**Background**

Fishing villages in a river delta land their catch hours by boat from the nearest cold store. An operator wants an electric heavy-lift cargo multicopter, with its own insulated container, to fly fresh fish on ice across the water. The maker is a small machining and assembly shop. It has no laminating room and cannot grind gear teeth.

**Goals**

- Carry 70 kg of fish and ice in a container that holds at least 170 litres, keeps the catch on ice for an hour at 35 °C, and can be washed out.
- Hover for at least 12 minutes with the full load at 35 °C.
- Give a total lift of at least 1.5 times the loaded weight, for gusts and for stopping a descent.
- Let four people carry the full container, and load it without lifting or tipping the aircraft.
- Let the crew stop the rotors from a distance. With a key removed, no power may reach the motors.

**Constraints**

- Turning rotors stay within a landing place 6 m square.
- Ready to fly with an empty container, it weighs at most 120 kg.
- It travels by small boat: taken down with hand tools, no piece covers more than 1.7 by 1.7 m in plan.
- Batteries are changed by hand in the field, so none weighs more than 12 kg.
- It works in rain, salt air and strong sun, and lands on earth or a deck.
- Volume is 20 aircraft a year.
- Parts and bought items should cost no more than 45,000 euros for each aircraft, with no more than 5,000 euros in all for dedicated tooling.

# The design

**What 70 kg of fish asks of the lift**

I budget 80 kg for the aircraft with its batteries and 14 kg for the empty container. Without a laminating room, structure and blades become metal and wood, and my running estimate is nearer 108 kg. I therefore size the flight loads at 178 kg, or 1,746 N.

**Four large rotors, not eight small ones**

Four rotors of 2.4 m need about 445 N each. Ideal power is then 2.8 kW a rotor. With blade and drive losses I allow 4.9 kW at each motor and 22 kW from the batteries.

Eight 1.2 m propellers would avoid gearboxes, but they halve the disc area. Ideal power rises by a factor of 1.41, which adds about 5 kW and cuts the hover from 14 to about 11 minutes. That misses the target.

**Pitch, not speed, sets the thrust**

Three blades of about 0.65 kg give a rotor roughly 1.03 kg m² of inertia. Gaining 15% in speed within 0.2 s would take 1.03 × 17 / 0.2 = 88 N m on top of the 42 N m of hover. A drive with a 93 N m peak cannot do that. So the rotors hold 1,080 rpm and the blades change pitch.

One servo per rotor moves a sleeve on the mast through a push rod and lever. Three blades need about 2 N m each on a 34.6 mm arm, or 173 N in all. The servo's rated 3 N m on its 18 mm horn, through the 71:50 lever, gives 237 N; its 8 N m stall gives 631 N at mid stroke and up to about 860 N at the ends. Its 42° each way becomes about 8.6 mm at the sleeve and 14° at the blades. Peak thrust uses 13°.

**Leaning the masts for yaw**

With upright masts, only the 42 N m torque reaction turns the aircraft. I roll each pod 10° about its arm, with neighbours in opposite senses. The side thrust is 445 × sin 10° = 77 N at 1.84 m, which adds 142 N m in the same sense as the reaction. The price is 1.5% of the lift.

**A gearbox between two plates**

Direct drive at the chosen motor's torque per kilogram would need about 11 kg of motor per rotor, against 1.5 kg. A single reduction from a 17-tooth pinion at module 1.5 needs a wheel 196 mm across, and only 104 mm lies between the pod's plates. Two stages, 22:52 and 19:61, give 7.59:1 and fit.

The motor's 6.2 kW continuous gives about 53 N m at the mast after 3% loss. Hover takes 42 N m, or 44 on a hot day. Its 11 kW peak just covers the 93 N m needed. At that torque the last mesh carries 93 / 0.04575 = 2,030 N, about 255 MPa at the tooth root by the Lewis formula. That calls for case-hardened 16MnCr5, hobbed before hardening. The first mesh runs at 14 m/s and would throw grease off, so the gears run in oil in a closed, milled case.

A one-way clutch, rated at 85 N m and 170 peak, lets a rotor run on if its motor stops.

**Holding a blade that pulls 5.2 kN**

Each grip turns on a 16 mm hardened spindle with two needle bearings and a needle thrust bearing. A 6 mm shoulder screw holds the spindle in double shear: 5,200 / (2 × 28.3) = 92 MPa. At peak lift the spindle sees 80 N m of bending plus the pull, 225 MPa together.

Blades are routed: an ash spar, a cedar tail and a brass nose that brings the section's centre of mass to 26% of the chord. The section is symmetric and untwisted, so one blade, turned over, serves both directions. That saves a second set of routing fixtures. The blades fold 99° each way on their bolts.

**Thin tubes made into a truss**

The arms are 82.55 mm tubes of 6061-T6 with 1 mm walls. As a plain cantilever, 830 N at the mast gives 1,424 N m at the outer root clamp, or 276 MPa. That is the alloy's yield strength. A brace from each foot to radius 1,300 shortens the free length to 540 mm, and the plain tube then carries 87 MPa. The brace pulls with about 2 kN on a wall of 1 mm at its collar, so a ring 40 mm long is bonded inside the tube and makes the metal there 2.4 mm thick. Legs, skids and ties complete the frame.

The collars are slit rings milled from flat bar, so no casting tools are needed. The side and centre plates are cut by laser. The pod covers are resin prints and the centre enclosures ASA prints: at 80 pods a year, moulds would break the tooling limit.

Each arm parts at radius 790 inside a 220 mm sleeve, held by one cross bolt and two clamps.

**Carrying the container**

Two cross tubes join the skids and carry the container. Rails stand only at front and rear, so it slides in from the side on two ash runners.

It is 835 × 590 × 445 mm, of 3 mm plywood riveted to aluminium angle. A 6 mm doubler under the floor spreads the load. Foam 6 mm thick lines it, and a loose watertight liner lifts out for washing. Two straps tie it to the cross tubes.

**Power, wiring and the key**

Four bought packs of 88.8 V and 17 Ah give 6.04 kWh. At 9.5 kg each they can be lifted by hand; one pack of 38 kg could not. They hang under the inner arms in strapped racks.

Copper bars join them through a 400 A fuse and a contactor to a fused pair of leads in each arm. The leads part at a connector in the arm joint, with slack in the inner arm. The key feeds the coils of the contactor and precharge relay; pulling it opens both. The radio's latched stop output opens the contactor without the flight controller.

**Building and servicing it**

Each gearbox is meshed at the bench and closed before the pod's plates go on. The servo, slider and head follow, and the covers go on last, so they come off with the head in place. The inner arms are bolted between two centre plates, then come power plate, landing gear, outer arms and pods. Packs, blades and container are fitted at the end. The lower enclosure comes off while the power plate stays on two pillars of its own.

**Check against the brief**

- Payload 70 kg: met. The hover takes 445 N of each rotor's 830 N, and the full container bends the two cross tubes to about 62 MPa, against a yield of 276.
- Container: met, 188 litres to the liner's rim against 170, and the liner lifts out for washing.
- An hour on ice: to be tested. Foam of 0.035 W/m K over 2.1 m² passes about 425 W at 35 K, which melts 4.6 kg of ice.
- Hover: to be timed with the full load. I estimate 13.5 minutes at 35 °C, but only 12.2 if the changes below use up the mass limit.
- Lift: missed. The thrust is enough, 4 × 830 × cos 10° / 1,746 = 1.87, or 1.75 at 190 kg. But at 1.5 times the weight ideal power rises by 84%, and the 250 A of the hover become about 250 × (4.9 + 2.8 × 0.84) / 4.9 = 370 A. The contactor is rated for 350 A.
- Landing place: not shown. The rotors span about 5.04 by 4.93 m, which leaves 0.48 m a side within 6 m, but turned 45° they span 2 × (1.84 + 1.2) = 6.08 m. Landing error and heading have to be measured, and a more exact landing aid added if they are too large.
- Mass: to be weighed. I estimate 108 kg, 14 kg over my own budget, and the parachute and larger electrical parts must fit in the 12 kg left.
- Boat: met. The centre is about 1.36 m square; an outer arm with its pod and folded blades covers about 1.5 by 1.1 m, against 1.7 by 1.7.
- Batteries: met, 9.5 kg against 12.
- Four carriers: met, 84 kg over four handles is 206 N each, against a rating of 400 N. If one carrier lets go, two handles take 412 N each, so stronger ones must be chosen.
- Loading: open. The layout leaves the sides free, but only 2 mm lies between doubler and skid, so sliding in a full container is to be tested. If it catches, the runners must be higher.
- Remote stop and key: missed with the contactor as drawn. Breaking up to 520 A on a rating of 350 A can weld it shut, and then neither works. The larger one must be rated to break that current at the packs' full voltage. The rotors have no brake and coast down; how long that takes is to be tested.
- Rain, salt, sun and landing on earth or a deck: to be tested. Anodising, paint, ASA and two skids 1,046 mm long serve this. But the hub and grips are bare 7075 and the shoulder screws only blackened steel; salt attacks both, so they must be anodised and coated.
- Cost and tooling: not costed. Printed covers, the common blade and flat-bar collars serve it. Prices have to be added up against the 45,000 and 5,000 euros, and shop hours for 80 gearboxes and 240 blades a year worked out.

Weak spots remain. Four rotors cannot hold the aircraft level after one fails; the clutch only softens the failure. Safety after such a failure is therefore missed. A rocket-launched parachute that cuts the motors as it fires must be added; its size, its place and a mount that takes the opening shock have to be worked out. Tests must show the lowest height at which it works, and that its lines clear the coasting rotors. Even if the changes use all 12 kg left under the mass limit, the hover is still about 13.5 / (190 / 178)^1.5 = 12.2 minutes. The blade tips dip to about 0.75 m above the ground, so nobody approaches before the stop. A barrier of posts and taut ropes must go with each aircraft. The crew stake it in earth or lash it to the deck, and it keeps people out until the rotors stand still. Its distance is still missing and has to be worked out from the landing error. The rigid head bends the mast once a turn in forward flight, and its cross hole for the hub's screw needs a fatigue test. The brace pulls hard on a thin tube at its collar. The ring inside backs the tube there, but a load test beyond 830 N at the mast must prove it. Peak current, about 520 A, exceeds the ratings of the main fuse, the contactor and the current shunt and is allowed only for seconds. All three need ratings of at least 520 A, as a blown main fuse stops every motor in flight. That need is missed: the larger parts may crowd the power plate, so their sizes and a new layout have to be worked out.

The model that follows has neither the parachute, the barrier, the larger electrical parts, the stronger handles nor the salt protection of hub, grips and shoulder screws. All of these must be put in and proven, and the ring under the brace collar proven, before the aircraft is released for building. The barrier's distance must be set before the first flight.

design.py (build123d, millimetres) builds the pieces and their assembly, and ends with product, the parts list, where each made piece names the folder of its shop programs. Its other words: bodies: what moves as one, the first standing still; joins: how the copies of a body hold; joints: a tree, each at 0 in the pose drawn; stops: copies that meet at the end of a range; loops: pins that close a linkage; couples: gears, screws, belts and cables; cables: drawn only; order: each copy with the way it comes from, and how far; show: about six seconds of the product at work; yearly: how many are made in a year; spec: the ratings, loads, sizes and flows of such a product; drives: what moves each axis; tools: tool points with their payload; balances: it walks, flies, swims or balances; tolerances: datums, sizes and fits that matter, by piece. Part 1 of 5:

FILE: design.py
"""Heavy-lift cargo quadcopter: four geared, variable-pitch rotors on a tubular truss, with an insulated case strapped underneath."""

import functools
import math
from collections import defaultdict, namedtuple

from build123d import *


# A drilled hole: its mouth, the way into the metal, diameter, depth, and "tap" or "ream".
Bore = namedtuple("Bore", "at along d depth finish", defaults=[None])
PITCH = {3: 0.5, 4: 0.7, 5: 0.8, 6: 1, 8: 1.25}
CLEAR = {3: 3.4, 4: 4.5, 5: 5.5, 6: 6.6, 8: 9}
SINK = {3: 6.72, 4: 8.96, 5: 11.2}  # ISO 10642
RUN_OUT = 3  # pitches of drilled hole under a thread
LEAD_IN = 0.5
BLEND = 3.5  # inside corners of milled outlines
SIDES = (-1, 1)
X, Y, Z = Vector(1, 0, 0), Vector(0, 1, 0), Vector(0, 0, 1)

# ---- Layout. An arm's frame lies on its axis above the aircraft's middle, x outward, z up.
ARM_Z, MAST_R, POD_ROLL = 757, 1840, 10
# arm: heading, sense of its rotor seen from above (1 is anticlockwise), heading of its first blade
ARMS = {"front left": (225, -1, -4), "front right": (315, 1, 87), "rear right": (45, -1, -10), "rear left": (135, 1, 158)}

ARM_D, ARM_WALL = 82.55, 1
ARM_ROOT, ARM_JOINT = 60, 790
SLEEVE_D, SLEEVE_BORE, SLEEVE_SPAN = 86.5, 82.9, (700, 920)
SLEEVE_SLIT, SLEEVE_BOLT, SLEEVE_CLAMPS = 4, 855, (815, 897)
SLEEVE_RIVET = 745  # two rivets clock the sleeve on the inner arm while its glue sets
INSERT_BORE, INSERT_LENGTH, BRACE_INSERT_LENGTH = 77.55, 20, 40  # rings bonded into the tube under each root and pod clamp, and under the brace collar
SHEET, SIDE_T = 1.9, 1.52  # centre plates, and the pods' side plates
CLAMP_T, CLAMP_HALF, CLAMP_WALL, CLAMP_GAP, CLAMP_BOLT, CLAMP_POST = 12, 52, 4, 8, 47.5, 11
CROSS_PAD, CROSS_HOLE = 9, 5.1  # a bolt through plates, clamp and tube sets the place and roll of each arm and pod
ROOT_CLAMPS = (68, 124)

# ---- Slit collars: axis z, lugs toward +x
RING_WALL, LUG_T, LUG_GAP = 3.5, 8, 8.2
PINCH_OUT, EYE_OUT, LUG_END = 8, 24, 9  # from the bore to the pinch screw and to a strut's bolt; from that to the lug's end
CLEVIS_W, SLEEVE_CLAMP_W, HANGER_W, LEG_COLLAR_W, BRACE_COLLAR_W = 20, 12, 12, 24, 30
BRACE_R, HANGERS = 1300, (218, 494)
HANGER_DROP, HANGER_PAD, HANGER_SCREW, HANGER_WING = 53, 58, 48, 7
LEG_DROP, LEG_PAD, LEG_SCREW = 56, 40, 10
TIE_EAR, TIE_EAR_T, TIE_EAR_TOP = 62, 10, 4

# ---- Landing gear
LEG_XY, LEG_D, TUBE_WALL = 478, 44.45, 1
LEG_R = LEG_XY * math.sqrt(2)
STRUT_D, TIE_D = 31.75, 22.225
SKID_Z, SKID_LENGTH, RAIL_Z, BEARER_Y, SHOE_Z = 20, 1046, 392, 210, 53
GLUE_GAP, SQUEEZE = 0.15, 0.4  # on the diameter of a bonded spigot, and of a rubber plug or cap
SPIGOT, PLUG_FLANGE, PLUG_FLOOR, PLUG_BORE, LEG_BOLT = 28, 4, 6, 36, 16
FOOT_SPAN = (-19, 22)  # about the skid's axis
CAP_D, CAP_DEPTH, CAP_END = 2 * SKID_Z, 22, 5
CROSS_EYE = LEG_D / 2 + EYE_OUT  # from a leg or skid to the bolt of a cross tube
TONGUE_T, TONGUE_NOSE, TONGUE_FLAT, EYE_SHOULDER, EYE_HOLE = 7.4, 9, 18, 30, 6.1  # the tongue leaves the clevis room to close on its tube
STRUT_TONGUE, TIE_TONGUE, STRUT_HOLLOW, TIE_HOLLOW = 20, 16, 24, 15
LEG_LENGTH = ARM_Z - LEG_DROP - PLUG_FLANGE - SKID_Z - FOOT_SPAN[1]
BRACE_LOW, BRACE_HIGH = Vector(LEG_R + CROSS_EYE, 0, SHOE_Z - ARM_Z), Vector(BRACE_R, 0, -ARM_D / 2 - EYE_OUT)
BRACE_SPAN, CROSS_SPAN, TIE_SPAN = (BRACE_HIGH - BRACE_LOW).length, 2 * (LEG_XY - CROSS_EYE), (LEG_R - TIE_EAR) * math.sqrt(2)

# ---- Pod. Its frame lies where mast and arm cross, x outward, z up the mast.
POD_HALF = CLAMP_HALF + SIDE_T
POD_CLAMPS, ARM_END = (-160, -82), -72
PLATE_TOP = [(-248, 58), (-120, 84), (0, 94), (80, 88), (155, 58)]
PLATE_BOTTOM = [(155, -72), (-120, -72), (-180, -67), (-234, -56)]
WINDOW_X, WINDOW, WINDOW_BAR = -120, 48, 9
PLATE_SLOTS = [((0, 40), 36, 9, 0), ((146, 3), 30, 7, 90), ((-112, -56), 36, 4, 0)]  # middle, length, width, angle
PLATE_VENTS, VENT_D = [(-140, 55), (-45, 47), (-3, 63), (32, 47), (-42, -17), (-3, -17), (33, -17), (-8, -50), (2, -50), (87, -60)], 6
# The fairing from the side: arcs that run on from a level start, forward to the nose's edge and back past the open end.
NOSE_EDGE, CROWN, KEEL = (283, 18), (0, 112), (125, -127)
ROOF_REAR, CHIN, BELLY_REAR = (-270, 72), [(232, -82), (286, 50)], [(-130, -118), (-270, -82)]
BELLY_ROUND = 27
VISOR, BELLY_END = (-258, 76), -230  # the roof overhangs the side plates' rear edge
SCOOP_FLANK, SCOOP_ROUND = [(31, 0), (50, -36), (50, -60)], 22  # half its section, from the top down
SCOOP_ROOT, SCOOP_LIP, SCOOP_RAKE, SCOOP_BEAD, SCOOP_THROAT = (24, 110), (170, 115), 15, 3, (95, 148)
FAIRING_WALL, FAIRING_SEAM, FAIRING_GAP = 1.2, 85, 0.4
TOP_SEAM, COVER_LIFT = 22, 7  # the top cover is a fork: it lifts a little and slides off backward under the head
HEAD_OPENING, ROD_OPENING, MOTOR_OPENING = (-18, 112, 72), (-89, 16, 90, 30), 82
FAIRING_LUG, LUG_PILOT = (10, 12), 2.8
TOP_LUGS, BELLY_LUGS, NOSE_LUGS, BROW_LUGS = [(-205, 58), (-58, 83)], [(-200, -54), (40, -63)], [(143, 45), (143, -35)], [(62, 80)]

# ---- Rotor drive: two stages of hardened spur gears in a closed case, 7.59 to 1
MODULE, BACKLASH = 1.5, 0.1
MAIN_TEETH, LAY_TEETH, WHEEL_TEETH, MOTOR_TEETH = 61, 19, 52, 22
LAY_X = MODULE * (MAIN_TEETH + LAY_TEETH) / 2
MOTOR_X = LAY_X + MODULE * (WHEEL_TEETH + MOTOR_TEETH) / 2
# bore, outside, width, outside of the inner ring
BEARINGS = {"6004": (20, 42, 12, 27), "6003": (17, 35, 10, 22.8), "6002": (15, 32, 9, 20.6), "6900": (10, 22, 6, 13.8), "6805": (25, 37, 7, 28.8)}
PRESS, SLIP = 0.01, 0.02  # journals k5, seats N7; and what slides together by hand
SEAT_LIP, SEAT_RELIEF, END_FLOAT = 2.5, 1, 0.3  # a seat's shoulder, which touches the outer ring only; the room behind it; and over a floating ring
MOTOR_SCREWS = [(MOTOR_X + u * 20 / math.sqrt(2), v * 20 / math.sqrt(2)) for u in SIDES for v in SIDES]
MOTOR_D, MOTOR_BASE, MOTOR_LENGTH, MOTOR_SHAFT, MOTOR_FAN, MOTOR_BELL_WALL, MOTOR_SPIGOT = 68, 14, 99, 10, (78, 6), 5, 2
PICKUP_R, PICKUP_GAP = 35.5, 1.5  # it counts the holes in the main gear, and is the drain plug too
CLUTCH, CLUTCH_RACE, CLUTCH_Z = (25, 52, 15), 34, -44  # CSK25PP, keyed in both rings
MAIN_GEAR_W, MAIN_GEAR_HOLES, WHEEL_WEB = 17, (8, PICKUP_R, 7), (6, 23, 16)  # number, circle's radius, diameter
WEB_T, MAIN_GEAR_RECESS, WHEEL_RECESS = 3, (62, 80), (26, 66)  # diameters of hub and rim
WHEEL_Z, LAY_PINION_Z, MOTOR_PINION_Z, PINION_HUB = (-24, -8), (-45, -27), (-25, -8), (22, -37)
# width, length, depth in the shaft, depth in the hub, height of its middle
MAST_KEY, LAY_KEY, MOTOR_KEY = (8, 23, 3.1, 2, -36.5), (5, 14, 3, 2.3, -16), (3, 16, 1.8, 1.4, -17)
FLAT_KEY_H, RIM_KEY, RIM_KEY_H, RIM_KEY_DEPTH = 5, 6, 4, 2  # the clutch's square-ended keys on the mast and in the gear, DIN 6885-3
MAST_D, MAST_FIT, MAST_FLANGE, MAST_TOP, MAST_BORE = 20, 0.04, (28, 5), 220, (12.5, 150)
MAST_WASHER = 8.4, 22, 3
ESC, ESC_X, ESC_EARS = (104, 54, 34), 92, 32

# ---- Gear case: a tub and a cover, dowelled together; a tube on the cover carries the mast's top block
GEAR_FLOOR, GEAR_SPLIT, GEAR_CEILING, GEAR_WALL, GEAR_BLEND = -46, -26, -6.5, 2.5, 5
GEAR_ROOMS = [(0, 49), (LAY_X, 42.5), (MOTOR_X, 26)]  # x, radius
FLANGE_SCREWS = [(-53.5, 0), (146, 0)] + [(x, s * y) for x, y in ((-28, 46), (35, 42), (98, 28)) for s in SIDES]
FLANGE_DOWELS, FLANGE_DOWEL, DOWEL_ZONE, FLANGE_EAR = [(-50, 19), (131, -26.5)], (4, 12), 0.03, 4.5
BAR_W, SPINE_W, PLUG_BOSS, BOSS_WALL = 10, 10, 8, 3.5
CASE_BARS, CASE_BARS_Z, MOTOR_FACE, CASE_FOOT = (-42, 76), (-58, GEAR_FLOOR), -55, -70
COVER_BARS, COVER_BARS_Z, UPPER_BEARINGS_Z = (73, 110), (GEAR_CEILING, 7), -7
TOP_BLOCK_BARS, TOP_BLOCK_Z, TOP_BOSS_Z, POST_TAB = (-33, 33), (81, 93), 74, (-57, 30)
MAST_TUBE, MAST_TUBE_BORE, MAST_TUBE_Z = 31, 27.75, (-3, 80)
SHAFT_SEAL, END_CAP = (22, 7), (7, 2)  # outside and width; width and bottom
MAST_CLIP, MAST_CLIP_LUGS = (37, 1.5, 1.6, 30.2), 5.4  # DIN 472: groove, thickness, groove's width, free edge

# ---- Pitch control
HUB_Z, LEVER_Z, LINK_LENGTH, LINK_R, LINK_ANGLE = 208, 120, 68, 40, 60
SERVO_X, SERVO_Y, SERVO_Z, HORN, SERVO_TURN = -103, -10, 69, 18, 42
SERVO_CASE, SERVO_BELOW, SERVO_ABOVE, SERVO_EAR_T, SERVO_ROWS, HORN_SPAN = (65, 28), 36, 15, 4, 16, (18, 24)
SERVO_UPSTAND = 18
PIVOT_X, PIVOT_D, POST_T, POST_FOOT, POST_SCREW, POST_HEAD = -50, 5, 10, 30, 9, 6
LEVER_H, LEVER_ARM, LEVER_BACK, LEVER_NOSE, LEVER_TAIL_W, LEVER_SLOT = 10, 5, (-19, -10), 8, 8, (6, 4.1)
LEVER_TAIL, LEVER_FACE = SERVO_X - HORN - PIVOT_X, SERVO_Y + HORN_SPAN[1]
YOKE_D, YOKE_SPAN, YOKE_PIN, YOKE_PIN_DEPTH, FORK_PLAY = 52, (-8, 6), 4, 5, 0.3
FORK_HALF = YOKE_D / 2 + FORK_PLAY
SLIDER_SPAN, SLIDER_SHOULDER, SLIDER_PRESS = (-14, 29), 28.5, 0.03  # about the lever's height
SHAFT_CLIP, BORE_CLIP = (24, 1.2, 1.3, 27), (38, 1.5, 1.6, 33.4)  # snap rings without lugs: groove, thickness, groove's width, free edge
PITCH_PLATE_D, PITCH_PLATE_T, EAR_W = 36, 10, 9
# Two scissors, back to back, drive the pitch plate from a bar on the mast. Their plane passes beside the mast's axis, clear of the links.
COLLAR_D, COLLAR_T, DRIVER_R, DRIVEN_R, SCISSOR_ANGLE, SCISSOR_OFFSET = 32, 10, 32, 27, 30, -6
SCISSOR_LENGTH, SCISSOR_W, SCISSOR_T, SCISSOR_PIN = 22, 14, 8, 3
KNUCKLE_W, KNUCKLE_GAP, KNUCKLE_ROOM, KNUCKLE_PLAY = 6, 6.4, 8, 0.03  # a tongue, the fork round it, from the pin to the fork's floor, and on the pin
BALL_D, BALL_NECK, BALL_W, EYE_D, EYE_W, SHANK_D, SHANK_LENGTH = 9, 6, 10, 13, 4.4, 6, 19
LINK_X, LINK_Y = LINK_R * math.cos(math.radians(LINK_ANGLE)), LINK_R * math.sin(math.radians(LINK_ANGLE))

# ---- Head. A blade's frame lies at the hub's middle, x along the blade, y toward its leading edge.
BLADES, ROTOR_R, BLADE_BOLT = 3, 1200, 112
FITTED_HOLE, WASHERS = 8, {5: (5.3, 10, 1), 6: (6.4, 12, 1.6)}  # the bolts of hub, spindles and blades are shoulder screws ISO 7379 in reamed holes
HUB_R, HUB_H, HUB_ARM, HUB_D, HUB_BOSS, HUB_FLATS, HUB_BOLT, HUB_BOLT_Z = 38, 26, 26, 30, 20, 26, 6, -20
SPINDLE_D, SPINDLE_FIT, SPINDLE_START, SPINDLE_END, SPINDLE_BOLT_X, SPINDLE_BOLT = 16, 0.03, 12, 67, 24, 6
GRIP_W, GRIP_H, GRIP_ROUND, GRIP_START, FORK_X, FORK_BLEND = 30, 36, 8, 39, 86, 2.3
NEEDLE_CUP, GRIP_BEARINGS, GRIP_LIP, ROOT_WASHER = (22, 12), (39.5, 55.5), 14, (16.1, 24, 0.8)  # two HK1612, on the hardened spindle
NEEDLE_PRESS = 0.04  # a drawn cup is held by its fit alone, which is tighter in light alloy
THRUST_X, THRUST_BORE, THRUST_OD, THRUST_ROOM, THRUST_PLATE, THRUST_CAGE = 71, 10, 22, 22.225, 2, 4  # CP 2 10 22, and AX 4 10 22 with its own hardened plate behind the needles
END_WASHER, END_SHOULDER = (10.1, 21, 2), 12
PITCH_ARM_H, PITCH_ARM_T, PITCH_ARM_ROOT = 12, 8, (43, 60)
CHORD, BLADE_T, BLADE_EDGE, BLADE_ROOT_W, BLADE_ROOT_T, BLADE_HEEL, BLADE_NECK, BUSH_D = 85, 11, 1.6, 42, 18, 23, (62, 150), 12
NOSE_BAR = 4.8, 7.938  # flat brass bar, 3/16 x 5/16 inch
NOSE_W, NOSE_SPAN, NOSE_SCARF, NOSE_RELIEF, TAIL_START = 4.5, (300, 1058), 60, 3.5, 70  # from the blade's bolt
ROOT_PLATE_T, ROOT_RIVETS, ROOT_RIVET = 2.28, (28, 50), 5
FORK_GAP = BLADE_ROOT_T + 2 * ROOT_PLATE_T
# the blade folds either way for transport, until the edge of its root plates meets the blends at the fork's floor
FORK_CORNER = Vector(FORK_X + FORK_BLEND - BLADE_BOLT, GRIP_W / 2)
LAG = math.degrees(math.atan2(FORK_CORNER.Y, FORK_CORNER.X) - math.asin(BLADE_ROOT_W / 2 / FORK_CORNER.length))

# ---- Centre body
BOX, BOX_CORNER, BOX_WALL, BOX_ROOF, BOX_PLAY, PILLAR = 270, 70, 1.5, 2, 1, 110
CENTRE_HALF = CLAMP_HALF + SHEET
BOX_HEIGHT = CENTRE_HALF + PILLAR + BOX_ROOF
CENTRE_HOLE, WALL_HOLE, WALL_HOLE_Z, GROMMET = 96, 16, 100, (12, 21, 17.2, 2)
CORNER_R = (BOX - BOX_CORNER) / math.sqrt(2)
LAMPS, LAMP_Z, LAMP_D = (-44, 5), 115, 8
SWITCH_X, SWITCH_CUT, SWITCH_RIM, SWITCH_DEPTH, SWITCH_TABS, SWITCH_TILT = -20, (19.2, 13), (21, 15, 2), 12.5, (0, 7), 10  # in the rear wall
JACK_X, JACK_D, JACK_PITCH, JACK_NUT = 20, 8, 0.75, (10, 2)  # charges the backup battery; in the rear wall
TRIM_T, TRIM_LIP, CONNECTOR, HOLDER_IN, HOLDER_T = 1.5, 6, (62, 28, 16), 10, 10
TWIST, SLACK = ((165, 405), 3, 4.4), ((470, 686), 3, 24)  # span, turns and radius of the leads in an inner arm
# Each pack hangs in a rack of angles in two tiers: upper rails under the hangers, and on spacers below them a frame round the pack's top.
PACK, PACK_R, PACK_PLAY, RAIL, RAIL_T, RACK_SPACER = (290, 170, 92), 356, 0.5, 15.875, 1.2, (5.3, 10, 20)
PAD, PAD_T, PACK_STRAPS, STRAP_W, STRAP_T = (240, 14), 6, (-78, 78), 30, 1.5
RACK_Z = -HANGER_DROP - RAIL_T - RACK_SPACER[2]  # where the lower rails lie on the end rails
PACK_TOP = RACK_Z - PAD_T
RADIO, RADIO_R, RADIO_TIES = (160, 60, 88), 325, (300, 325, 365)
RECEIVER, RECEIVER_R, RECEIVER_TIES = (80, 60, 44), 295, (295,)
SADDLE, SADDLE_TOP, TIE_BAND = (80, 56, 20), 46, (7.6, 1.6)

# ---- Electrics
POWER_PLATE_T, BUS, BUS_TERMINALS, BUS_MOUNTS, BUS_LINK = 5, (20, 6.35, -45, 80), (-36, -12, 12, 36), (-24, 24), 70
BUS_BARS = {"pack plus": (-75, 1), "motor minus": (-25, -1), "motor plus": (25, 1), "pack minus": (75, -1)}  # x, and the end that has the link
LINK_T, LUG, LIMITER = 2, (8.4, 22, 10), (14, 40, 13)  # a barrel's diameter, height and offset; a limiter is a lug with a fuse in its barrel
CONTACTOR, CONTACTOR_Y, CONTACTOR_EARS = (60, 42, 62), 103, 37
SOCKETS, SOCKET, SOCKET_EARS = [(u * 112, v * 22) for u, v in ((-1, -1), (1, -1), (1, 1), (-1, 1))], (30, 14, 20), 12
ARMING_HOLE, ARMING_D, CORD_STOP = (0, -118), 8, (4, 13, 7)
TAP_FUSE, TAP_FUSES_AT, TAP_FUSE_EARS = (24, 12, 14), ((-70, 95), (70, 95)), 18
RELAY, RELAY_AT, RELAY_EARS = (28, 18, 22), (-66, -94), 19
RESISTOR, RESISTOR_AT, RESISTOR_EARS = (50, 16, 15), (0, -98), 30
DAMPER, DAMPER_R, AVIONICS_T, AVIONICS, AVIONICS_CORNER, AVIONICS_HOLE = (15, 15), 96, 1.52, 220, 56, 56
CONTROLLER, CONTROLLER_AT = (50, 84, 30), (-78, 0)
CONVERTER, CONVERTER_AT = (56, 96, 24), (80, 0)
BACKUP, BACKUP_AT = (96, 34, 28), (0, 82)
BOARD, BOARD_AT, BOARD_T, BOARD_POST, BOARD_HOLES = (104, 56), (0, -80), 1.6, 10, (94, 46)
BOARD_CORNER, BOARD_HOLE = 3, 3.2
BOARD_PLUGS = {f"{arm} {lead}": (21 * (k - 1.5) + 5.25 * s, 20) for k, arm in enumerate(("front left", "rear left", "rear right", "front right")) for lead, s in (("servo", -1), ("throttle", 1))}
BOARD_PLUGS.update({"controller": (-24, -21), "coil": (2.25, -21), "arming": (12.8, -21), "lamps": (21.4, -21), "radio": (34.6, -21), "converter": (45, 8), "backup": (45, -7)})
UNIT_SCREW, ARMING_PLUG = 30, (18, 12, 40)

# ---- Case
CASE, LID_H, PANEL_T = (835, 590, 445), 100, 3
TUB_H = CASE[2] - LID_H
RUNNER_W, RUNNER_H, RUNNER_LENGTH, RUNNER_RAMP = 22, 7, 826, 60  # on the bearers, higher than the skids' clevises
DOUBLER, DOUBLER_T = (520, 2 * BEARER_Y - RUNNER_W - 1), 6  # under the floor; it carries the load across, and lies between the runners
CASE_Z = SKID_Z + STRUT_D / 2 + RUNNER_H
EDGE, EDGE_T, RIM_W, STRIP_T, FOAM_T, FOAM_RISE, LINER_T = 34.925, 1.2, 22, 1.21, 6, 70, 0.1
RIVET_D, RIVET_HOLE, RIVET_IN, RIVETS_X, RIVETS_Y = 4, 4.2, 20, 320, 150
PANEL_L, PANEL_W = CASE[0] - 2 * EDGE_T, CASE[1] - 2 * EDGE_T
LASH_X, LASH_TOP_X, KNOT_Z, KNOT = 250, 103, 65, (40, 12, 44)
LASH_TAIL = (0, 0), (-80, -56), (-72, -98)  # the loose end, from one knot
ARMING_AT = Vector(0, -CASE[1] / 2 - ARMING_PLUG[1] / 2, 411)
LID_KNOT, KNOT_T = [(-34, 25, 50, 22), (0, -30, 60, 40), (32, 20, 48, 28)], 6  # its turns on the lid: place, angle, length, height
# A long carrying loop of padded webbing on each end of the lid: both legs bow out from their plates and over the edge, and its grip lies on the lid.
HANDLE_W, HANDLE_T, HANDLE_Y, HANDLE_Z, HANDLE_BOW, HANDLE_RISE = 38, 7, 190, 64, 24, 24
HANDLE_GRIP, HANDLE_PLATE, HANDLE_RIVETS = (312, 55), (72, 24), 28
FITTING_T = 1  # sheet of the bought latches and handles on the case's ends
LATCH_Y, LATCH_RIVETS, LATCH_TAB, LATCH, LATCH_HOOK, LATCH_WIRE = 100, (22, 40), (24, 48), (60, 20, 12), 7, 2.5  # rivets, tab and hook from the joint
TUB_HANDLE_AT, TUB_HANDLE, TUB_HANDLE_RIVETS, BAIL, BACKING = (200, 270), (80, 56), (28, 19), (110, 62, 7), (100, 70)


# ======================================================================== Sketches and features

def drill(holes):
    """Cuts holes in the part that is being built. A thread is plain at its major diameter, with the drilled core running on under it."""
    for hole in holes:
        with Locations(Plane(hole.at, z_dir=hole.along)):
            Cylinder(hole.d / 2, hole.depth, align=(Align.CENTER, Align.CENTER, Align.MIN), mode=Mode.SUBTRACT)
            if hole.finish == "tap":
                Cylinder((hole.d - PITCH[hole.d]) / 2, hole.depth + RUN_OUT * PITCH[hole.d], align=(Align.CENTER, Align.CENTER, Align.MIN), mode=Mode.SUBTRACT)


def counterbore(x, z, along, steps):
    """Cuts a seat with its lead-in, and what lies behind its shoulder. steps: (diameter, depth), the seat first."""
    drill([Bore((x, 0, z), along, d, depth) for d, depth in steps])
    with Locations(Plane((x, 0, z), z_dir=along)):
        Cone(steps[0][0] / 2 + LEAD_IN, steps[0][0] / 2, LEAD_IN, align=(Align.CENTER, Align.CENTER, Align.MIN), mode=Mode.SUBTRACT)


def seat(bearing, depth, fit=PRESS):
    """The steps of a bearing's seat."""
    outside = BEARINGS[bearing][1]
    return [(outside - fit, depth), (outside - 2 * SEAT_LIP, depth + SEAT_RELIEF)]


def inside_corners(sketch):
    """The corners of a sketch that point into it, where a cutter leaves its radius."""
    face, ring = sketch.face(), [Vector(0.05, 0).rotate(Axis.Z, a + 7) for a in range(0, 360, 15)]
    return [v for v in sketch.vertices() if sum(face.is_inside(Vector(v) + p) for p in ring) > 13]


def span(x0, x1, y0, y1, mode=Mode.ADD):
    """A rectangle between two corners, in the sketch that is being drawn."""
    with Locations(((x0 + x1) / 2, (y0 + y1) / 2)):
        Rectangle(abs(x1 - x0), abs(y1 - y0), mode=mode)


def block(x0, x1, y0, y1, z0, z1, mode=Mode.ADD):
    """A box between two corners, in the part that is being built."""
    with Locations(((x0 + x1) / 2, (y0 + y1) / 2, (z0 + z1) / 2)):
        Box(abs(x1 - x0), abs(y1 - y0), abs(z1 - z0), mode=mode)


def rod(d, z0, z1, mode=Mode.ADD):
    """A cylinder on z, in the part that is being built."""
    with Locations((0, 0, (z0 + z1) / 2)):
        Cylinder(d / 2, abs(z1 - z0), mode=mode)


def stepped(steps, sign=1):
    """(radius, z) along steps of (diameter, from, to), with a lead-in at both ends; sign -1 for a bore."""
    points = [(d / 2, z) for d, *ends in steps for z in ends]
    (r0, z0), (r1, z1) = points[0], points[-1]
    return [(r0 - sign * LEAD_IN, z0), (r0, z0 + LEAD_IN), *points[1:-1], (r1, z1 - LEAD_IN), (r1 - sign * LEAD_IN, z1)]


def bushing(d, bore, z0, z1):
    """The outer and inner line of a tube that is turned outside."""
    return stepped([(d, z0, z1)]), [(bore / 2, z0), (bore / 2, z1)]


def turned(outside, inside=None):
    """The half section of a turned piece, between its outer and its inner line."""
    inside = inside or [(0, outside[0][1]), (0, outside[-1][1])]
    with BuildSketch(Plane.XZ) as half:
        with BuildLine():
            Polyline(*outside, *inside[::-1], close=True)
        make_face()
    return half.sketch


def blind(d, floor, mouth):
    """(radius, z) of a flat-bottomed hollow that opens upward."""
    return [(0, floor), (d / 2, floor), (d / 2, mouth)]


def gear_outline(teeth):
    """Involute teeth at 20 degrees, the first on +x."""
    pitch = MODULE * teeth / 2
    base, tip, root = pitch * math.cos(math.radians(20)), pitch + MODULE, pitch - 1.25 * MODULE
    involute = lambda r: math.tan(a := math.acos(min(base / r, 1))) - a
    half = lambda r: math.degrees((math.pi * MODULE / 2 - BACKLASH) / (2 * pitch) + involute(pitch) - involute(r))
    radii = [low := max(base, root), (low + tip) / 2, tip]
    at = lambda r, side, k=0: Vector(r, 0).rotate(Axis.Z, 360 * k / teeth + side * half(r))
    with BuildLine(mode=Mode.PRIVATE) as tooth:
        for side in SIDES:
            ThreePointArc(*(at(r, side) for r in radii))
            if root < base:
                Line(at(root, side), at(base, side))
        Line(at(tip, -1), at(tip, 1))
        Line(at(root, 1), at(root, -1, 1))
    return Face(Wire([edge.rotate(Axis.Z, 360 * k / teeth) for k in range(teeth) for edge in tooth.edges()]))


def tip_d(teeth):
    return MODULE * (teeth + 2)


def keyseat(shaft, key):
    """Cuts the round-ended seat of a key into a shaft, on +x."""
    width, length, depth, _, z = key
    with Locations(Plane((shaft / 2 - depth, 0, z), x_dir=Z, z_dir=X)):
        Box(length - width, width, width, align=(Align.CENTER, Align.CENTER, Align.MIN), mode=Mode.SUBTRACT)
    drill([Bore((shaft / 2 - depth, 0, z + s * (length - width) / 2), X, width, width) for s in SIDES])


def keyway(bore, key, z0, z1):
    """Cuts a key's way through a hub, on +x."""
    block(0, bore / 2 + key[3], -key[0] / 2, key[0] / 2, z0, z1, Mode.SUBTRACT)


def circle_of(count, radius, start=0):
    return [(radius * math.cos(a), radius * math.sin(a)) for a in (math.radians(start + 360 * k / count) for k in range(count))]


def octagon(across, corner, radius=4):
    with BuildSketch() as outline:
        Rectangle(across, across)
        chamfer(outline.vertices(), corner)
        fillet(outline.vertices(), radius)
    return outline.sketch


def tube(d, wall, length, holes=()):
    with BuildPart() as part:
        rod(d, 0, length)
        rod(d - 2 * wall, 0, length, Mode.SUBTRACT)
        drill(holes)
    return part.part


def on_arms(r, y):
    """The same spot of every arm, in plan."""
    return [tuple(Vector(r, y).rotate(Axis.Z, heading))[:2] for heading in (45, 135, 225, 315)]


# ======================================================================== Arms and collars

INNER_ARM_LENGTH, OUTER_ARM_LENGTH, SLEEVE_LENGTH = ARM_JOINT - ARM_ROOT, MAST_R + ARM_END - ARM_JOINT, SLEEVE_SPAN[1] - SLEEVE_SPAN[0]
SLIT_START = ARM_JOINT - SLEEVE_SPAN[0] + 10
INSERT_D = ARM_D - 2 * ARM_WALL - GLUE_GAP


def cross_holes(d, way, z, size):
    """Through both walls of a tube."""
    return [Bore(s * way * d / 2 + Z * z, -s * way, size, 5) for s in SIDES]


INNER_ARM_HOLES = cross_holes(ARM_D, X, ROOT_CLAMPS[1] - ARM_ROOT, CROSS_HOLE) + cross_holes(ARM_D, Y, SLEEVE_RIVET - ARM_ROOT, RIVET_HOLE)
SLEEVE_HOLES = cross_holes(SLEEVE_D, Y, SLEEVE_BOLT - SLEEVE_SPAN[0], EYE_HOLE) + cross_holes(SLEEVE_D, Y, SLEEVE_RIVET - SLEEVE_SPAN[0], RIVET_HOLE)
INSERT_HOLES = cross_holes(INSERT_D, X, INSERT_LENGTH / 2, CROSS_HOLE)
INSERT, SLEEVE = bushing(INSERT_D, INSERT_BORE, 0, INSERT_LENGTH), bushing(SLEEVE_D, SLEEVE_BORE, 0, SLEEVE_LENGTH)
BRACE_INSERT = bushing(INSERT_D, INSERT_BORE, 0, BRACE_INSERT_LENGTH)


def outer_arm_holes(sense):
    """For the sleeve's bolt, and for the pod's at its roll."""
    return cross_holes(ARM_D, Y, SLEEVE_BOLT - ARM_JOINT, EYE_HOLE) + cross_holes(ARM_D, Y.rotate(Axis.Z, sense * POD_ROLL), MAST_R + POD_CLAMPS[0] - ARM_JOINT, CROSS_HOLE)


def make_inner_arm():
    return tube(ARM_D, ARM_WALL, INNER_ARM_LENGTH, INNER_ARM_HOLES)


def make_outer_arm():
    return tube(ARM_D, ARM_WALL, OUTER_ARM_LENGTH, outer_arm_holes(1))


def make_outer_arm_clockwise():
    return tube(ARM_D, ARM_WALL, OUTER_ARM_LENGTH, outer_arm_holes(-1))


def make_tube_insert():
    with BuildPart() as insert:
        revolve(turned(*INSERT), Axis.Z)
        drill(INSERT_HOLES)
    return insert.part


def make_brace_insert():
    """Backs the tube's thin wall where the brace pulls on it."""
    with BuildPart() as insert:
        revolve(turned(*BRACE_INSERT), Axis.Z)
    return insert.part


def make_tube_bush():
    """Covers an arm's edge where the leads pass."""
    with BuildPart() as bush:
        rod(ARM_D - SQUEEZE, -1, 0)
        rod(INSERT_BORE + SQUEEZE, 0, 7)
        Hole(INSERT_BORE / 2 - 2)
    return bush.part


def make_arm_sleeve():
    with BuildPart() as sleeve:
        revolve(turned(*SLEEVE), Axis.Z)
        drill(SLEEVE_HOLES)
        block(0, SLEEVE_D, -SLEEVE_SLIT / 2, SLEEVE_SLIT / 2, SLIT_START, SLEEVE_LENGTH, Mode.SUBTRACT)  # lets the clamps close it on the outer arm
        drill([Bore((0, 0, SLIT_START), X, SLEEVE_SLIT, SLEEVE_D)])
    return sleeve.part


PAD_HOLES = [Bore((end * CLAMP_HALF, 0, 0), -end * X, CROSS_HOLE, CLAMP_HALF - ARM_D / 2 + 2) for end in SIDES]
CLAMP_HOLES = [Bore((end * CLAMP_HALF, s * CLAMP_BOLT, 0), -end * X, CLEAR[5], CLAMP_HALF + 1) for s in SIDES for end in SIDES] + PAD_HOLES
# In the pod only the pinch screw crosses the slit; the side plates are screwed to the other three ends of the posts.
POD_CLAMP_HOLES = [Bore((-CLAMP_HALF, -CLAMP_BOLT, 0), X, CLEAR[5], CLAMP_HALF), Bore((CLAMP_GAP / 2, -CLAMP_BOLT, 0), X, 5, 14, "tap")]
POD_CLAMP_HOLES += [Bore((end * CLAMP_HALF, s * CLAMP_BOLT, 0), -end * X, 5, 12, "tap") for end, s in ((-1, 1), (1, 1), (1, -1))] + PAD_HOLES
SERVO_TAPS = [Bore((-SERVO_Y, SERVO_Z + s * SERVO_ROWS / 2, 0), X, 4, 10, "tap") for s in SIDES]


def clamp_outline(servo=False):
    """A ring with two posts that span between the plates, and two pads for a cross bolt; the screw on -y draws its slit shut."""
    with BuildSketch() as outline:
        Circle(ARM_D / 2 + CLAMP_WALL)
        for s in SIDES:
            span(-CLAMP_HALF, CLAMP_HALF, s * (CLAMP_BOLT - CLAMP_POST / 2), s * (CLAMP_BOLT + CLAMP_POST / 2))
        span(-CLAMP_HALF, CLAMP_HALF, -CROSS_PAD / 2, CROSS_PAD / 2)
        if servo:
            span(-SERVO_Y, SERVO_UPSTAND - SERVO_Y, CLAMP_BOLT, SERVO_Z + SERVO_CASE[1] / 2)
        fillet(inside_corners(outline), BLEND)
        Circle(ARM_D / 2, mode=Mode.SUBTRACT)
        span(-CLAMP_GAP / 2, CLAMP_GAP / 2, -ARM_D, 0, Mode.SUBTRACT)
    return outline.sketch


def make_arm_clamp():
    with BuildPart() as clamp:
        extrude(clamp_outline(), amount=CLAMP_T / 2, both=True)
        drill(CLAMP_HOLES)
    return clamp.part


def make_servo_clamp():
    with BuildPart() as clamp:
        extrude(clamp_outline(servo=True), amount=CLAMP_T / 2, both=True)
        drill(POD_CLAMP_HOLES + SERVO_TAPS)
    return clamp.part


LUG_HALF = LUG_GAP / 2 + LUG_T


def collar_outline(bore, eye=None, pads=()):
    """A slit ring with two lugs for its pinch screw, longer if a strut's bolt lies at eye. pads: further rectangles."""
    reach = eye + LUG_END if eye else bore / 2 + PINCH_OUT + 6
    with BuildSketch() as outline:
        Circle(bore / 2 + RING_WALL)
        span(0, reach, -LUG_HALF, LUG_HALF)
        for pad in pads:
            span(*pad)
        fillet(inside_corners(outline), BLEND)
        Circle(bore / 2, mode=Mode.SUBTRACT)
        span(0, reach, -LUG_GAP / 2, LUG_GAP / 2, Mode.SUBTRACT)
    return outline.sketch


def collar_holes(bore, eye=None):
    """Screws pass through the lug on +y and hold in the other."""
    screws = [(bore / 2 + PINCH_OUT, 5, CLEAR[5])] + ([(eye, 6, EYE_HOLE)] if eye else [])
    return [hole for x, d, clear in screws for hole in (Bore((x, LUG_HALF, 0), -Y, clear, LUG_T + 1), Bore((x, -LUG_HALF, 0), Y, d, LUG_T + 2 * PITCH[d], "tap"))]


BRACE_EYE = ARM_D / 2 + EYE_OUT
HANGER_PADS = [(-HANGER_DROP, -ARM_D / 3, -HANGER_PAD / 2, HANGER_PAD / 2), (-HANGER_DROP, HANGER_WING - HANGER_DROP, -HANGER_SCREW - 6, HANGER_SCREW + 6)]
LEG_COLLAR_PADS = [(-LEG_DROP, -ARM_D / 3, -LEG_PAD / 2, LEG_PAD / 2), (TIE_EAR_TOP - TIE_EAR_T, TIE_EAR_TOP, -TIE_EAR - LUG_END, TIE_EAR + LUG_END)]
# collar: bore, width, the strut's bolt, pads, further holes
COLLARS = {
    "Sleeve clamp": (SLEEVE_D, SLEEVE_CLAMP_W, None, (), []),
    "Brace collar": (ARM_D, BRACE_COLLAR_W, BRACE_EYE, (), []),
    "Leg clevis": (LEG_D, CLEVIS_W, CROSS_EYE, (), []),
    "Skid clevis": (STRUT_D, CLEVIS_W, CROSS_EYE, (), []),
    "Battery hanger": (ARM_D, HANGER_W, None, HANGER_PADS, [Bore((-HANGER_DROP, s * HANGER_SCREW, 0), X, 5, HANGER_WING + 2, "tap") for s in SIDES]),
    "Leg collar": (ARM_D, LEG_COLLAR_W, None, LEG_COLLAR_PADS, [hole for s in SIDES for hole in (
        Bore((-LEG_DROP, s * LEG_SCREW, 0), X, 6, 10, "tap"), Bore((TIE_EAR_TOP, s * TIE_EAR, 0), -X, 6, TIE_EAR_T + 2, "tap"))]),
}


def collar(name):
    bore, width, eye, pads, holes = COLLARS[name]
    with BuildPart() as part:
        extrude(collar_outline(bore, eye, pads), amount=width / 2, both=True)
        drill(collar_holes(bore, eye) + holes)
    return part.part


def make_sleeve_clamp():
    return collar("Sleeve clamp")


def make_brace_collar():
    return collar("Brace collar")


def make_leg_clevis():
    return collar("Leg clevis")


def make_skid_clevis():
    return collar("Skid clevis")


def make_battery_hanger():
    return collar("Battery hanger")


def make_leg_collar():
    return collar("Leg collar")


# ======================================================================== Landing gear

LEG_SPIGOT = LEG_D - 2 * TUBE_WALL - GLUE_GAP
LEG_PLUG = stepped([(LEG_D, 0, PLUG_FLANGE), (LEG_SPIGOT, PLUG_FLANGE, PLUG_FLANGE + SPIGOT)]), blind(PLUG_BORE, PLUG_FLOOR, PLUG_FLANGE + SPIGOT)
LEG_PLUG_HOLES = [Bore((0, s * LEG_SCREW, 0), Z, CLEAR[6], PLUG_FLOOR + 1) for s in SIDES]
LEG_PLUG_HOLES += [Bore((s * LEG_SPIGOT / 2, 0, PLUG_FLANGE + LEG_BOLT), -s * X, EYE_HOLE, 6) for s in SIDES]
LEG_HOLES = [Bore((s * LEG_D / 2, 0, LEG_LENGTH - LEG_BOLT), -s * X, EYE_HOLE, 5) for s in SIDES]
FOOT = stepped([(LEG_D, *FOOT_SPAN), (LEG_SPIGOT, FOOT_SPAN[1], FOOT_SPAN[1] + SPIGOT)]), blind(PLUG_BORE, FOOT_SPAN[1], FOOT_SPAN[1] + SPIGOT)
FOOT_BORE = STRUT_D + GLUE_GAP


def eye_profile(tube_d, tongue, hollow):
    """A tube's end fitting about its bolt: nose, cone, shoulder and hollow spigot."""
    spigot, end = (tube_d - 2 * TUBE_WALL - GLUE_GAP) / 2, EYE_SHOULDER + SPIGOT
    outside = [(tongue / 2 - 3, -TONGUE_NOSE), (tongue / 2, 3 - TONGUE_NOSE), (tongue / 2, TONGUE_FLAT), (tube_d / 2, EYE_SHOULDER - 3), (tube_d / 2, EYE_SHOULDER),
               (spigot, EYE_SHOULDER), (spigot, end - LEAD_IN), (spigot - LEAD_IN, end)]
    return outside, blind(hollow, EYE_SHOULDER, end)


STRUT_END, TIE_END = eye_profile(STRUT_D, STRUT_TONGUE, STRUT_HOLLOW), eye_profile(TIE_D, TIE_TONGUE, TIE_HOLLOW)
EYE_HOLES = [Bore((0, TONGUE_T / 2, 0), -Y, EYE_HOLE, TONGUE_T + 1)]


def cupped(profile):
    """The half section of a piece that is solid at its lower end."""
    outside, inside = profile
    return turned(outside, [(0, outside[0][1]), *inside])


def eye(profile):
    with BuildPart() as part:
        revolve(cupped(profile), Axis.Z)
        for s in SIDES:
            block(-STRUT_D, STRUT_D, s * TONGUE_T / 2, s * STRUT_D, -TONGUE_NOSE, TONGUE_FLAT, Mode.SUBTRACT)
        drill(EYE_HOLES)
    return part.part


def make_strut_end():
    return eye(STRUT_END)


def make_tie_end():
    return eye(TIE_END)


def make_leg_plug():
    with BuildPart() as plug:
        revolve(cupped(LEG_PLUG), Axis.Z)
        drill(LEG_PLUG_HOLES)
    return plug.part


def make_foot():
    with BuildPart() as foot:
        revolve(cupped(FOOT), Axis.Z)
        drill([Bore((0, LEG_D, 0), -Y, FOOT_BORE, 2 * LEG_D)])
    return foot.part


def make_leg():
    return tube(LEG_D, TUBE_WALL, LEG_LENGTH, LEG_HOLES)


def make_skid():
    return tube(STRUT_D, TUBE_WALL, SKID_LENGTH)


def make_brace():
    return tube(STRUT_D, TUBE_WALL, BRACE_SPAN - 2 * EYE_SHOULDER)


def make_cross_tube():
    return tube(STRUT_D, TUBE_WALL, CROSS_SPAN - 2 * EYE_SHOULDER)


def make_tie():
    return tube(TIE_D, TUBE_WALL, TIE_SPAN - 2 * EYE_SHOULDER)


def make_skid_cap():
    with BuildPart() as cap:
        rod(CAP_D, -CAP_DEPTH, CAP_END)
        fillet(cap.edges().sort_by(Axis.Z)[-1], CAP_END)
        rod(STRUT_D - SQUEEZE, -CAP_DEPTH, 0, Mode.SUBTRACT)
    return cap.part


# ======================================================================== Pod frame and gear case

def middle(ends):
    return (ends[0] + ends[1]) / 2


BAR_SCREWS = [(x, middle(z)) for bars, z in ((TOP_BLOCK_BARS, TOP_BLOCK_Z), (COVER_BARS, COVER_BARS_Z), (CASE_BARS, CASE_BARS_Z)) for x in bars]
POD_BOLTS = [(x, s * CLAMP_BOLT) for x in POD_CLAMPS for s in SIDES]
POD_CROSS_BOLT = POD_CLAMPS[0], 0
FAIRING_SCREWS = TOP_LUGS + BELLY_LUGS + NOSE_LUGS + BROW_LUGS


def plate_outline():
    with BuildSketch() as outline:
        with BuildLine():
            ThreePointArc(*PLATE_TOP[:3])
            ThreePointArc(*PLATE_TOP[2:])
            Polyline(PLATE_TOP[-1], *PLATE_BOTTOM[:2])
            ThreePointArc(*PLATE_BOTTOM[1:])
            Line(PLATE_BOTTOM[-1], PLATE_TOP[0])
        make_face()
        fillet(outline.vertices().group_by(Axis.X)[-1], 6)
    return outline.sketch


def plate_window():
    """Two triangles, one each side of a diagonal bar."""
    with BuildSketch() as window:
        with Locations((WINDOW_X, 0)):
            Rectangle(WINDOW, WINDOW)
            Rectangle(2 * WINDOW, WINDOW_BAR, rotation=45, mode=Mode.SUBTRACT)
        fillet(window.vertices(), 3)
    return window.sketch


def make_side_plate():
    with BuildPart() as plate:
        with BuildSketch():
            add(plate_outline())
            add(plate_window(), mode=Mode.SUBTRACT)
            for at, length, width, angle in PLATE_SLOTS:
                with Locations(at):
                    SlotOverall(length, width, rotation=angle, mode=Mode.SUBTRACT)
            for spots, d in ((BAR_SCREWS, CLEAR[4]), ([*POD_BOLTS, POD_CROSS_BOLT], CLEAR[5]), (FAIRING_SCREWS, 3.9), (PLATE_VENTS, VENT_D)):
                with Locations(spots):
                    Circle(d / 2, mode=Mode.SUBTRACT)
        extrude(amount=SIDE_T)
    return plate.part


def ribbed(rounds, bars=(), spine=None, ears=()):
    """A blended outline of rounds (x, radius), cross bars that reach the side plates, a spine (from, to, width) along the pod, and ears."""
    with BuildSketch() as outline:
        for at, radius in [((x, 0), radius) for x, radius in rounds] + [(at, FLANGE_EAR) for at in ears]:
            with Locations(at):
                Circle(radius)
        for x in bars:
            span(x - BAR_W / 2, x + BAR_W / 2, -CLAMP_HALF, CLAMP_HALF)
        if spine:
            span(*spine[:2], -spine[2] / 2, spine[2] / 2)
        offset(amount=GEAR_BLEND)
        offset(amount=-GEAR_BLEND)
    return outline.sketch


def gear_room():
    with BuildSketch() as room:
        for x, radius in GEAR_ROOMS:
            with Locations((x, 0)):
                Circle(radius)
    return room.sketch


def gear_wall(bars=()):
    return ribbed([(x, radius + GEAR_WALL) for x, radius in GEAR_ROOMS], bars, ears=FLANGE_SCREWS + FLANGE_DOWELS)


def boss(x, bore):
    return x, bore / 2 + BOSS_WALL


def terraces(layers):
    """Adds outlines, each between two heights, to the part that is being built."""
    for outline, z0, z1 in layers:
        extrude(Plane.XY.offset(z0) * outline, amount=z1 - z0, dir=Z)


def bar_taps(bars, z):
    return [Bore((x, s * CLAMP_HALF, middle(z)), -s * Y, 4, 12, "tap") for x in bars for s in SIDES]


CASE_UNDERSIDE, COVER_SKIN = GEAR_FLOOR - GEAR_WALL, GEAR_CEILING + GEAR_WALL
MAST_BEARING_Z = CASE_UNDERSIDE - BEARINGS["6003"][2]
# x, and steps; the mast's passage is the datum for its seat, whose shoulder takes the lift
CASE_SEATS = [(0, [(BEARINGS["6003"][1] - 2 * SEAT_LIP, GEAR_WALL)]), (LAY_X, seat("6002", BEARINGS["6002"][2], 0)), (MOTOR_X, [(SHAFT_SEAL[0], GEAR_FLOOR - MOTOR_FACE)])]
MAST_SEAT = seat("6003", CASE_UNDERSIDE - CASE_FOOT)[:1]
COVER_SEATS = [(x, seat(size, UPPER_BEARINGS_Z + BEARINGS[size][2] + END_FLOAT - GEAR_CEILING, 0)) for x, size in ((LAY_X, "6002"), (MOTOR_X, "6900"))]
TUBE_SOCKET = [(MAST_TUBE, COVER_BARS_Z[1] - MAST_TUBE_Z[0]), (MAST_TUBE - 4, COVER_BARS_Z[1] - GEAR_CEILING)]
TOP_SEAT, TOP_SOCKET = seat("6004", BEARINGS["6004"][2]), [(MAST_TUBE, MAST_TUBE_Z[1] - TOP_BOSS_Z)]
POST_SCREWS = [(PIVOT_X, s * POST_SCREW) for s in SIDES]
ESC_SCREWS = [(x, s * ESC_EARS) for x in COVER_BARS for s in SIDES]
CASE_TAPS = [Bore((x, y, GEAR_SPLIT), -Z, 4, 10, "tap") for x, y in FLANGE_SCREWS] + bar_taps(CASE_BARS, CASE_BARS_Z)
CASE_TAPS += [Bore((-PICKUP_R, 0, CASE_BARS_Z[0]), Z, 8, GEAR_FLOOR - CASE_BARS_Z[0] + 3, "tap")]
COVER_HOLES = [Bore((x, y, GEAR_SPLIT), Z, CLEAR[4], COVER_SKIN - GEAR_SPLIT + 1) for x, y in FLANGE_SCREWS]
COVER_TAPS = [Bore((x, y, COVER_BARS_Z[1]), -Z, 4, 8.5, "tap") for x, y in ESC_SCREWS] + bar_taps(COVER_BARS, COVER_BARS_Z)
COVER_TAPS += [Bore((-PICKUP_R, 0, COVER_BARS_Z[1]), -Z, 8, COVER_BARS_Z[1] - GEAR_CEILING + 3, "tap")]
DOWEL_HOLES = FLANGE_DOWEL[0] - PRESS, FLANGE_DOWEL[0] + SLIP + PRESS  # in the tub, and in the cover


def gear_case_layers():
    """Wall, floor, ribs with the motor's pad, ribs, and the mast's boss."""
    bosses = [boss(0, BEARINGS["6003"][1]), boss(LAY_X, BEARINGS["6002"][1]), (-PICKUP_R, PLUG_BOSS)]
    outlines = (gear_wall(), gear_wall(CASE_BARS), ribbed([*bosses, GEAR_ROOMS[2]], CASE_BARS, (CASE_BARS[0], MOTOR_X, SPINE_W)),
                ribbed(bosses, CASE_BARS, (*CASE_BARS, SPINE_W)), ribbed(bosses[:1]))
    heights = GEAR_SPLIT, GEAR_FLOOR, CASE_UNDERSIDE, MOTOR_FACE, CASE_BARS_Z[0], CASE_FOOT
    return list(zip(outlines, heights, heights[1:]))


def gear_cover_layers():
    """Wall, roof, and ribs."""
    bosses = [boss(0, MAST_TUBE), boss(LAY_X, BEARINGS["6002"][1]), boss(MOTOR_X, BEARINGS["6900"][1]), (-PICKUP_R, PLUG_BOSS)]
    heights = GEAR_SPLIT, GEAR_CEILING, COVER_SKIN, COVER_BARS_Z[1]
    return list(zip((gear_wall(), gear_wall(COVER_BARS), ribbed(bosses, COVER_BARS, (-PICKUP_R, MOTOR_X, SPINE_W))), heights, heights[1:]))


def top_block_layers():
    ring_ = boss(0, BEARINGS["6004"][1])
    return [(ribbed([ring_], TOP_BLOCK_BARS, (POST_TAB[0], TOP_BLOCK_BARS[1], POST_TAB[1])), *TOP_BLOCK_Z[::-1]), (ribbed([ring_]), TOP_BLOCK_Z[0], TOP_BOSS_Z)]

def make_gear_case():
    with BuildPart() as case:
        terraces(gear_case_layers())
        extrude(Plane.XY.offset(GEAR_FLOOR) * gear_room(), amount=GEAR_SPLIT - GEAR_FLOOR, mode=Mode.SUBTRACT)
        for x, steps in CASE_SEATS:
            counterbore(x, GEAR_FLOOR, -Z, steps)
        counterbore(0, CASE_FOOT, Z, MAST_SEAT)
        rod(MAST_CLIP[0], MAST_BEARING_Z - MAST_CLIP[2], MAST_BEARING_Z, Mode.SUBTRACT)
        drill([Bore((x, y, GEAR_FLOOR), -Z, CLEAR[4], GEAR_FLOOR - MOTOR_FACE) for x, y in MOTOR_SCREWS])
        drill([Bore((x, y, GEAR_SPLIT), -Z, DOWEL_HOLES[0], GEAR_SPLIT - CASE_UNDERSIDE) for x, y in FLANGE_DOWELS] + CASE_TAPS)
    return case.part


def make_gear_cover():
    with BuildPart() as cover:
        terraces(gear_cover_layers())
        extrude(Plane.XY.offset(GEAR_SPLIT) * gear_room(), amount=GEAR_CEILING - GEAR_SPLIT, mode=Mode.SUBTRACT)
        for x, steps in COVER_SEATS:
            counterbore(x, GEAR_CEILING, Z, steps)
        counterbore(0, COVER_BARS_Z[1], -Z, TUBE_SOCKET)
        drill([Bore((x, y, GEAR_SPLIT), Z, DOWEL_HOLES[1], COVER_SKIN - GEAR_SPLIT) for x, y in FLANGE_DOWELS] + COVER_HOLES + COVER_TAPS)
    return cover.part


def make_top_block():
    low, high = TOP_BLOCK_Z
    with BuildPart() as part:
        terraces(top_block_layers())
        counterbore(0, high, -Z, TOP_SEAT)
        counterbore(0, TOP_BOSS_Z, Z, TOP_SOCKET)
        drill(bar_taps(TOP_BLOCK_BARS, TOP_BLOCK_Z) + [Bore((x, y, high), -Z, CLEAR[4], high - low) for x, y in POST_SCREWS])
    return part.part


MAST_TUBE_PROFILE = bushing(MAST_TUBE - SLIP - PRESS, MAST_TUBE_BORE, *MAST_TUBE_Z)


def make_mast_tube():
    with BuildPart() as part:
        revolve(turned(*MAST_TUBE_PROFILE), Axis.Z)
    return part.part


def make_end_cap():
    (width, bottom), outside = END_CAP, BEARINGS["6003"][1]
    with BuildPart() as cap:
        rod(outside, 0, width)
        rod(outside - 2 * bottom, bottom, width, Mode.SUBTRACT)
    return cap.part


def make_breather():
    with BuildPart() as plug:
        with BuildSketch():
            RegularPolygon(5.5, 6, major_radius=False)
        extrude(amount=5)
        rod(9, 5, 8)
        rod(8, -8, 0)
        rod(4, -8, 5, Mode.SUBTRACT)
    return plug.part



def side_line(start, forward, backward):
    """Tangent arcs both ways from a level start, in the line that is being drawn."""
    for way, ends in ((X, forward), (-X, backward)):
        at = start
        for end in ends:
            arc = TangentArc(at, end, tangent=way)
            at, way = end, arc % 1


@functools.cache
def pod_body(inset=0):
    """The fairing's body, or what lies a depth under its skin: flat sides, a round belly and chin, and a roof that is flat across and meets them in a crisp edge."""
    with BuildPart() as body:
        with BuildSketch(Plane.XZ):
            with BuildLine() as hull:
                side_line(KEEL, CHIN, BELLY_REAR)
                stem = Vector(CHIN[-1]) + hull.edges().sort_by(Axis.X)[-1] % 1 * CROWN[1]
                Polyline(CHIN[-1], stem, (BELLY_REAR[-1][0], stem.Y), BELLY_REAR[-1])
            make_face()
            if inset:
                offset(amount=-inset)
        extrude(amount=POD_HALF - inset, both=True)
        fillet([e for face in body.faces().filter_by(Plane.XZ) for e in face.edges() if e.center().X > VISOR[0] and e.center().Z < CROWN[1]], BELLY_ROUND - inset)
        with BuildSketch(Plane.XZ):
            with BuildLine() as roof:
                side_line(CROWN, [NOSE_EDGE], [ROOF_REAR])
                beyond = Vector(NOSE_EDGE) + roof.edges().sort_by(Axis.X)[-1] % 1 * BELLY_ROUND
                Polyline(NOSE_EDGE, beyond, (beyond.X, 2 * KEEL[1]), (2 * ROOF_REAR[0], 2 * KEEL[1]), ROOF_REAR)
            make_face()
            if inset:
                offset(amount=-inset)
        extrude(amount=ARM_D, both=True, mode=Mode.INTERSECT)
    return body.part


def scoop(inset=0, past=0):
    """A low arched hood that grows out of the roof and runs on, level, to an overhanging lip; or the duct in it, which ends a length past the lip."""
    root, lip = (Vector(x, 0, z) for x, z in (SCOOP_ROOT, SCOOP_LIP))
    with BuildPart() as hood:
        with BuildSketch(Plane(root, x_dir=Y, z_dir=lip - root)) as section:
            Polygon(*SCOOP_FLANK[::-1], *[(-y, z) for y, z in SCOOP_FLANK], align=None)
            fillet(section.vertices().group_by(Axis.Y)[-1], SCOOP_ROUND)
            if inset:
                offset(amount=-inset)
        extrude(amount=NOSE_EDGE[0])
        split(bisect_by=Plane(lip + X * past, z_dir=X.rotate(Axis.Y, SCOOP_RAKE)), keep=Keep.BOTTOM)
    return hood.part


def cut_for_plates():
    """Room for the side plates, which lie flush in the fairing that is being built."""
    with BuildSketch(Plane.XZ.offset(CLAMP_HALF), Plane.XZ.offset(-CLAMP_HALF - 2 * SIDE_T), mode=Mode.PRIVATE) as opening:
        add(plate_outline())
        span(ROOF_REAR[0], POD_CLAMPS[0], PLATE_BOTTOM[-1][1], PLATE_TOP[0][1])
        offset(amount=FAIRING_GAP)
    extrude(opening.sketch, amount=2 * SIDE_T, dir=-Y, mode=Mode.SUBTRACT)


def fairing_lugs(spots, toward):
    """Lugs that lie inside the side plates and reach toward the fairing's wall."""
    width, depth = FAIRING_LUG
    with BuildPart() as lugs:
        for x, z in spots:
            far = Vector(x, 0, z) + toward * 50
            for s in SIDES:
                block(min(x, far.X) - width / 2, max(x, far.X) + width / 2, s * (CLAMP_HALF - depth), s * POD_HALF, min(z, far.Z) - width / 2, max(z, far.Z) + width / 2)
        add(pod_body(FAIRING_WALL / 2), mode=Mode.INTERSECT)
        drill([Bore((x, s * POD_HALF, z), -s * Y, LUG_PILOT, depth + SIDE_T) for x, z in spots for s in SIDES])
    return lugs.part


def cut_for_head():
    """Room for the mast, the lever and its push rod, in the fairing that is being built."""
    x, length, width = HEAD_OPENING
    with BuildSketch(mode=Mode.PRIVATE) as opening:
        with Locations((x, 0)):
            RectangleRounded(length, width, 14)
        with Locations(ROD_OPENING[:2]):
            RectangleRounded(*ROD_OPENING[2:], 6)
    extrude(opening.sketch, amount=2 * LEVER_Z, mode=Mode.SUBTRACT)


def make_top_cover():
    with BuildPart() as cover:
        with BuildSketch(Plane.XZ):
            seam = TOP_SEAM - FAIRING_GAP
            Polygon(VISOR, PLATE_TOP[0], (seam, PLATE_TOP[0][1]), (seam, 2 * LEVER_Z), (VISOR[0], 2 * LEVER_Z), align=None)
        extrude(amount=ARM_D, both=True)
        add(pod_body(), mode=Mode.INTERSECT)
        add(pod_body(FAIRING_WALL), mode=Mode.SUBTRACT)
        cut_for_head()
        add(fairing_lugs(TOP_LUGS, Z))
        cut_for_plates()
    return cover.part


def make_belly_cover():
    with BuildPart() as cover:
        block(BELLY_END, FAIRING_SEAM - FAIRING_GAP, -ARM_D, ARM_D, -2 * LEVER_Z, 0)
        add(pod_body(), mode=Mode.INTERSECT)
        add(pod_body(FAIRING_WALL), mode=Mode.SUBTRACT)
        drill([Bore((MOTOR_X, 0, 0), -Z, MOTOR_OPENING, 2 * LEVER_Z)])
        add(fairing_lugs(BELLY_LUGS, -Z))
        cut_for_plates()
    return cover.part


def make_nose_cover():
    with BuildPart() as duct:  # cooling air for the speed controller; the roof runs on into the mouth as a sill
        add(scoop(FAIRING_WALL, -2 * SCOOP_BEAD))
        add(scoop(SCOOP_BEAD, SCOOP_BEAD))
        split(bisect_by=Plane.YZ.offset(SCOOP_THROAT[0]))
        with BuildPart(mode=Mode.SUBTRACT):
            add(pod_body())
            split(bisect_by=Plane.YZ.offset(SCOOP_THROAT[1]))
    with BuildPart() as cover:
        block(FAIRING_SEAM, 2 * NOSE_EDGE[0], -ARM_D, ARM_D, -2 * LEVER_Z, 0)
        block(TOP_SEAM, 2 * NOSE_EDGE[0], -ARM_D, ARM_D, 0, 2 * LEVER_Z)
        add(pod_body(), mode=Mode.INTERSECT)
        add(scoop())
        add(pod_body(FAIRING_WALL), mode=Mode.SUBTRACT)
        add(duct.part, mode=Mode.SUBTRACT)
        with BuildSketch():
            SlotOverall(2 * MOTOR_X + MOTOR_OPENING, MOTOR_OPENING)
        extrude(amount=-2 * LEVER_Z, mode=Mode.SUBTRACT)
        cut_for_head()
        add(fairing_lugs(NOSE_LUGS, X))
        add(fairing_lugs(BROW_LUGS, Z))
        cut_for_plates()
    return cover.part
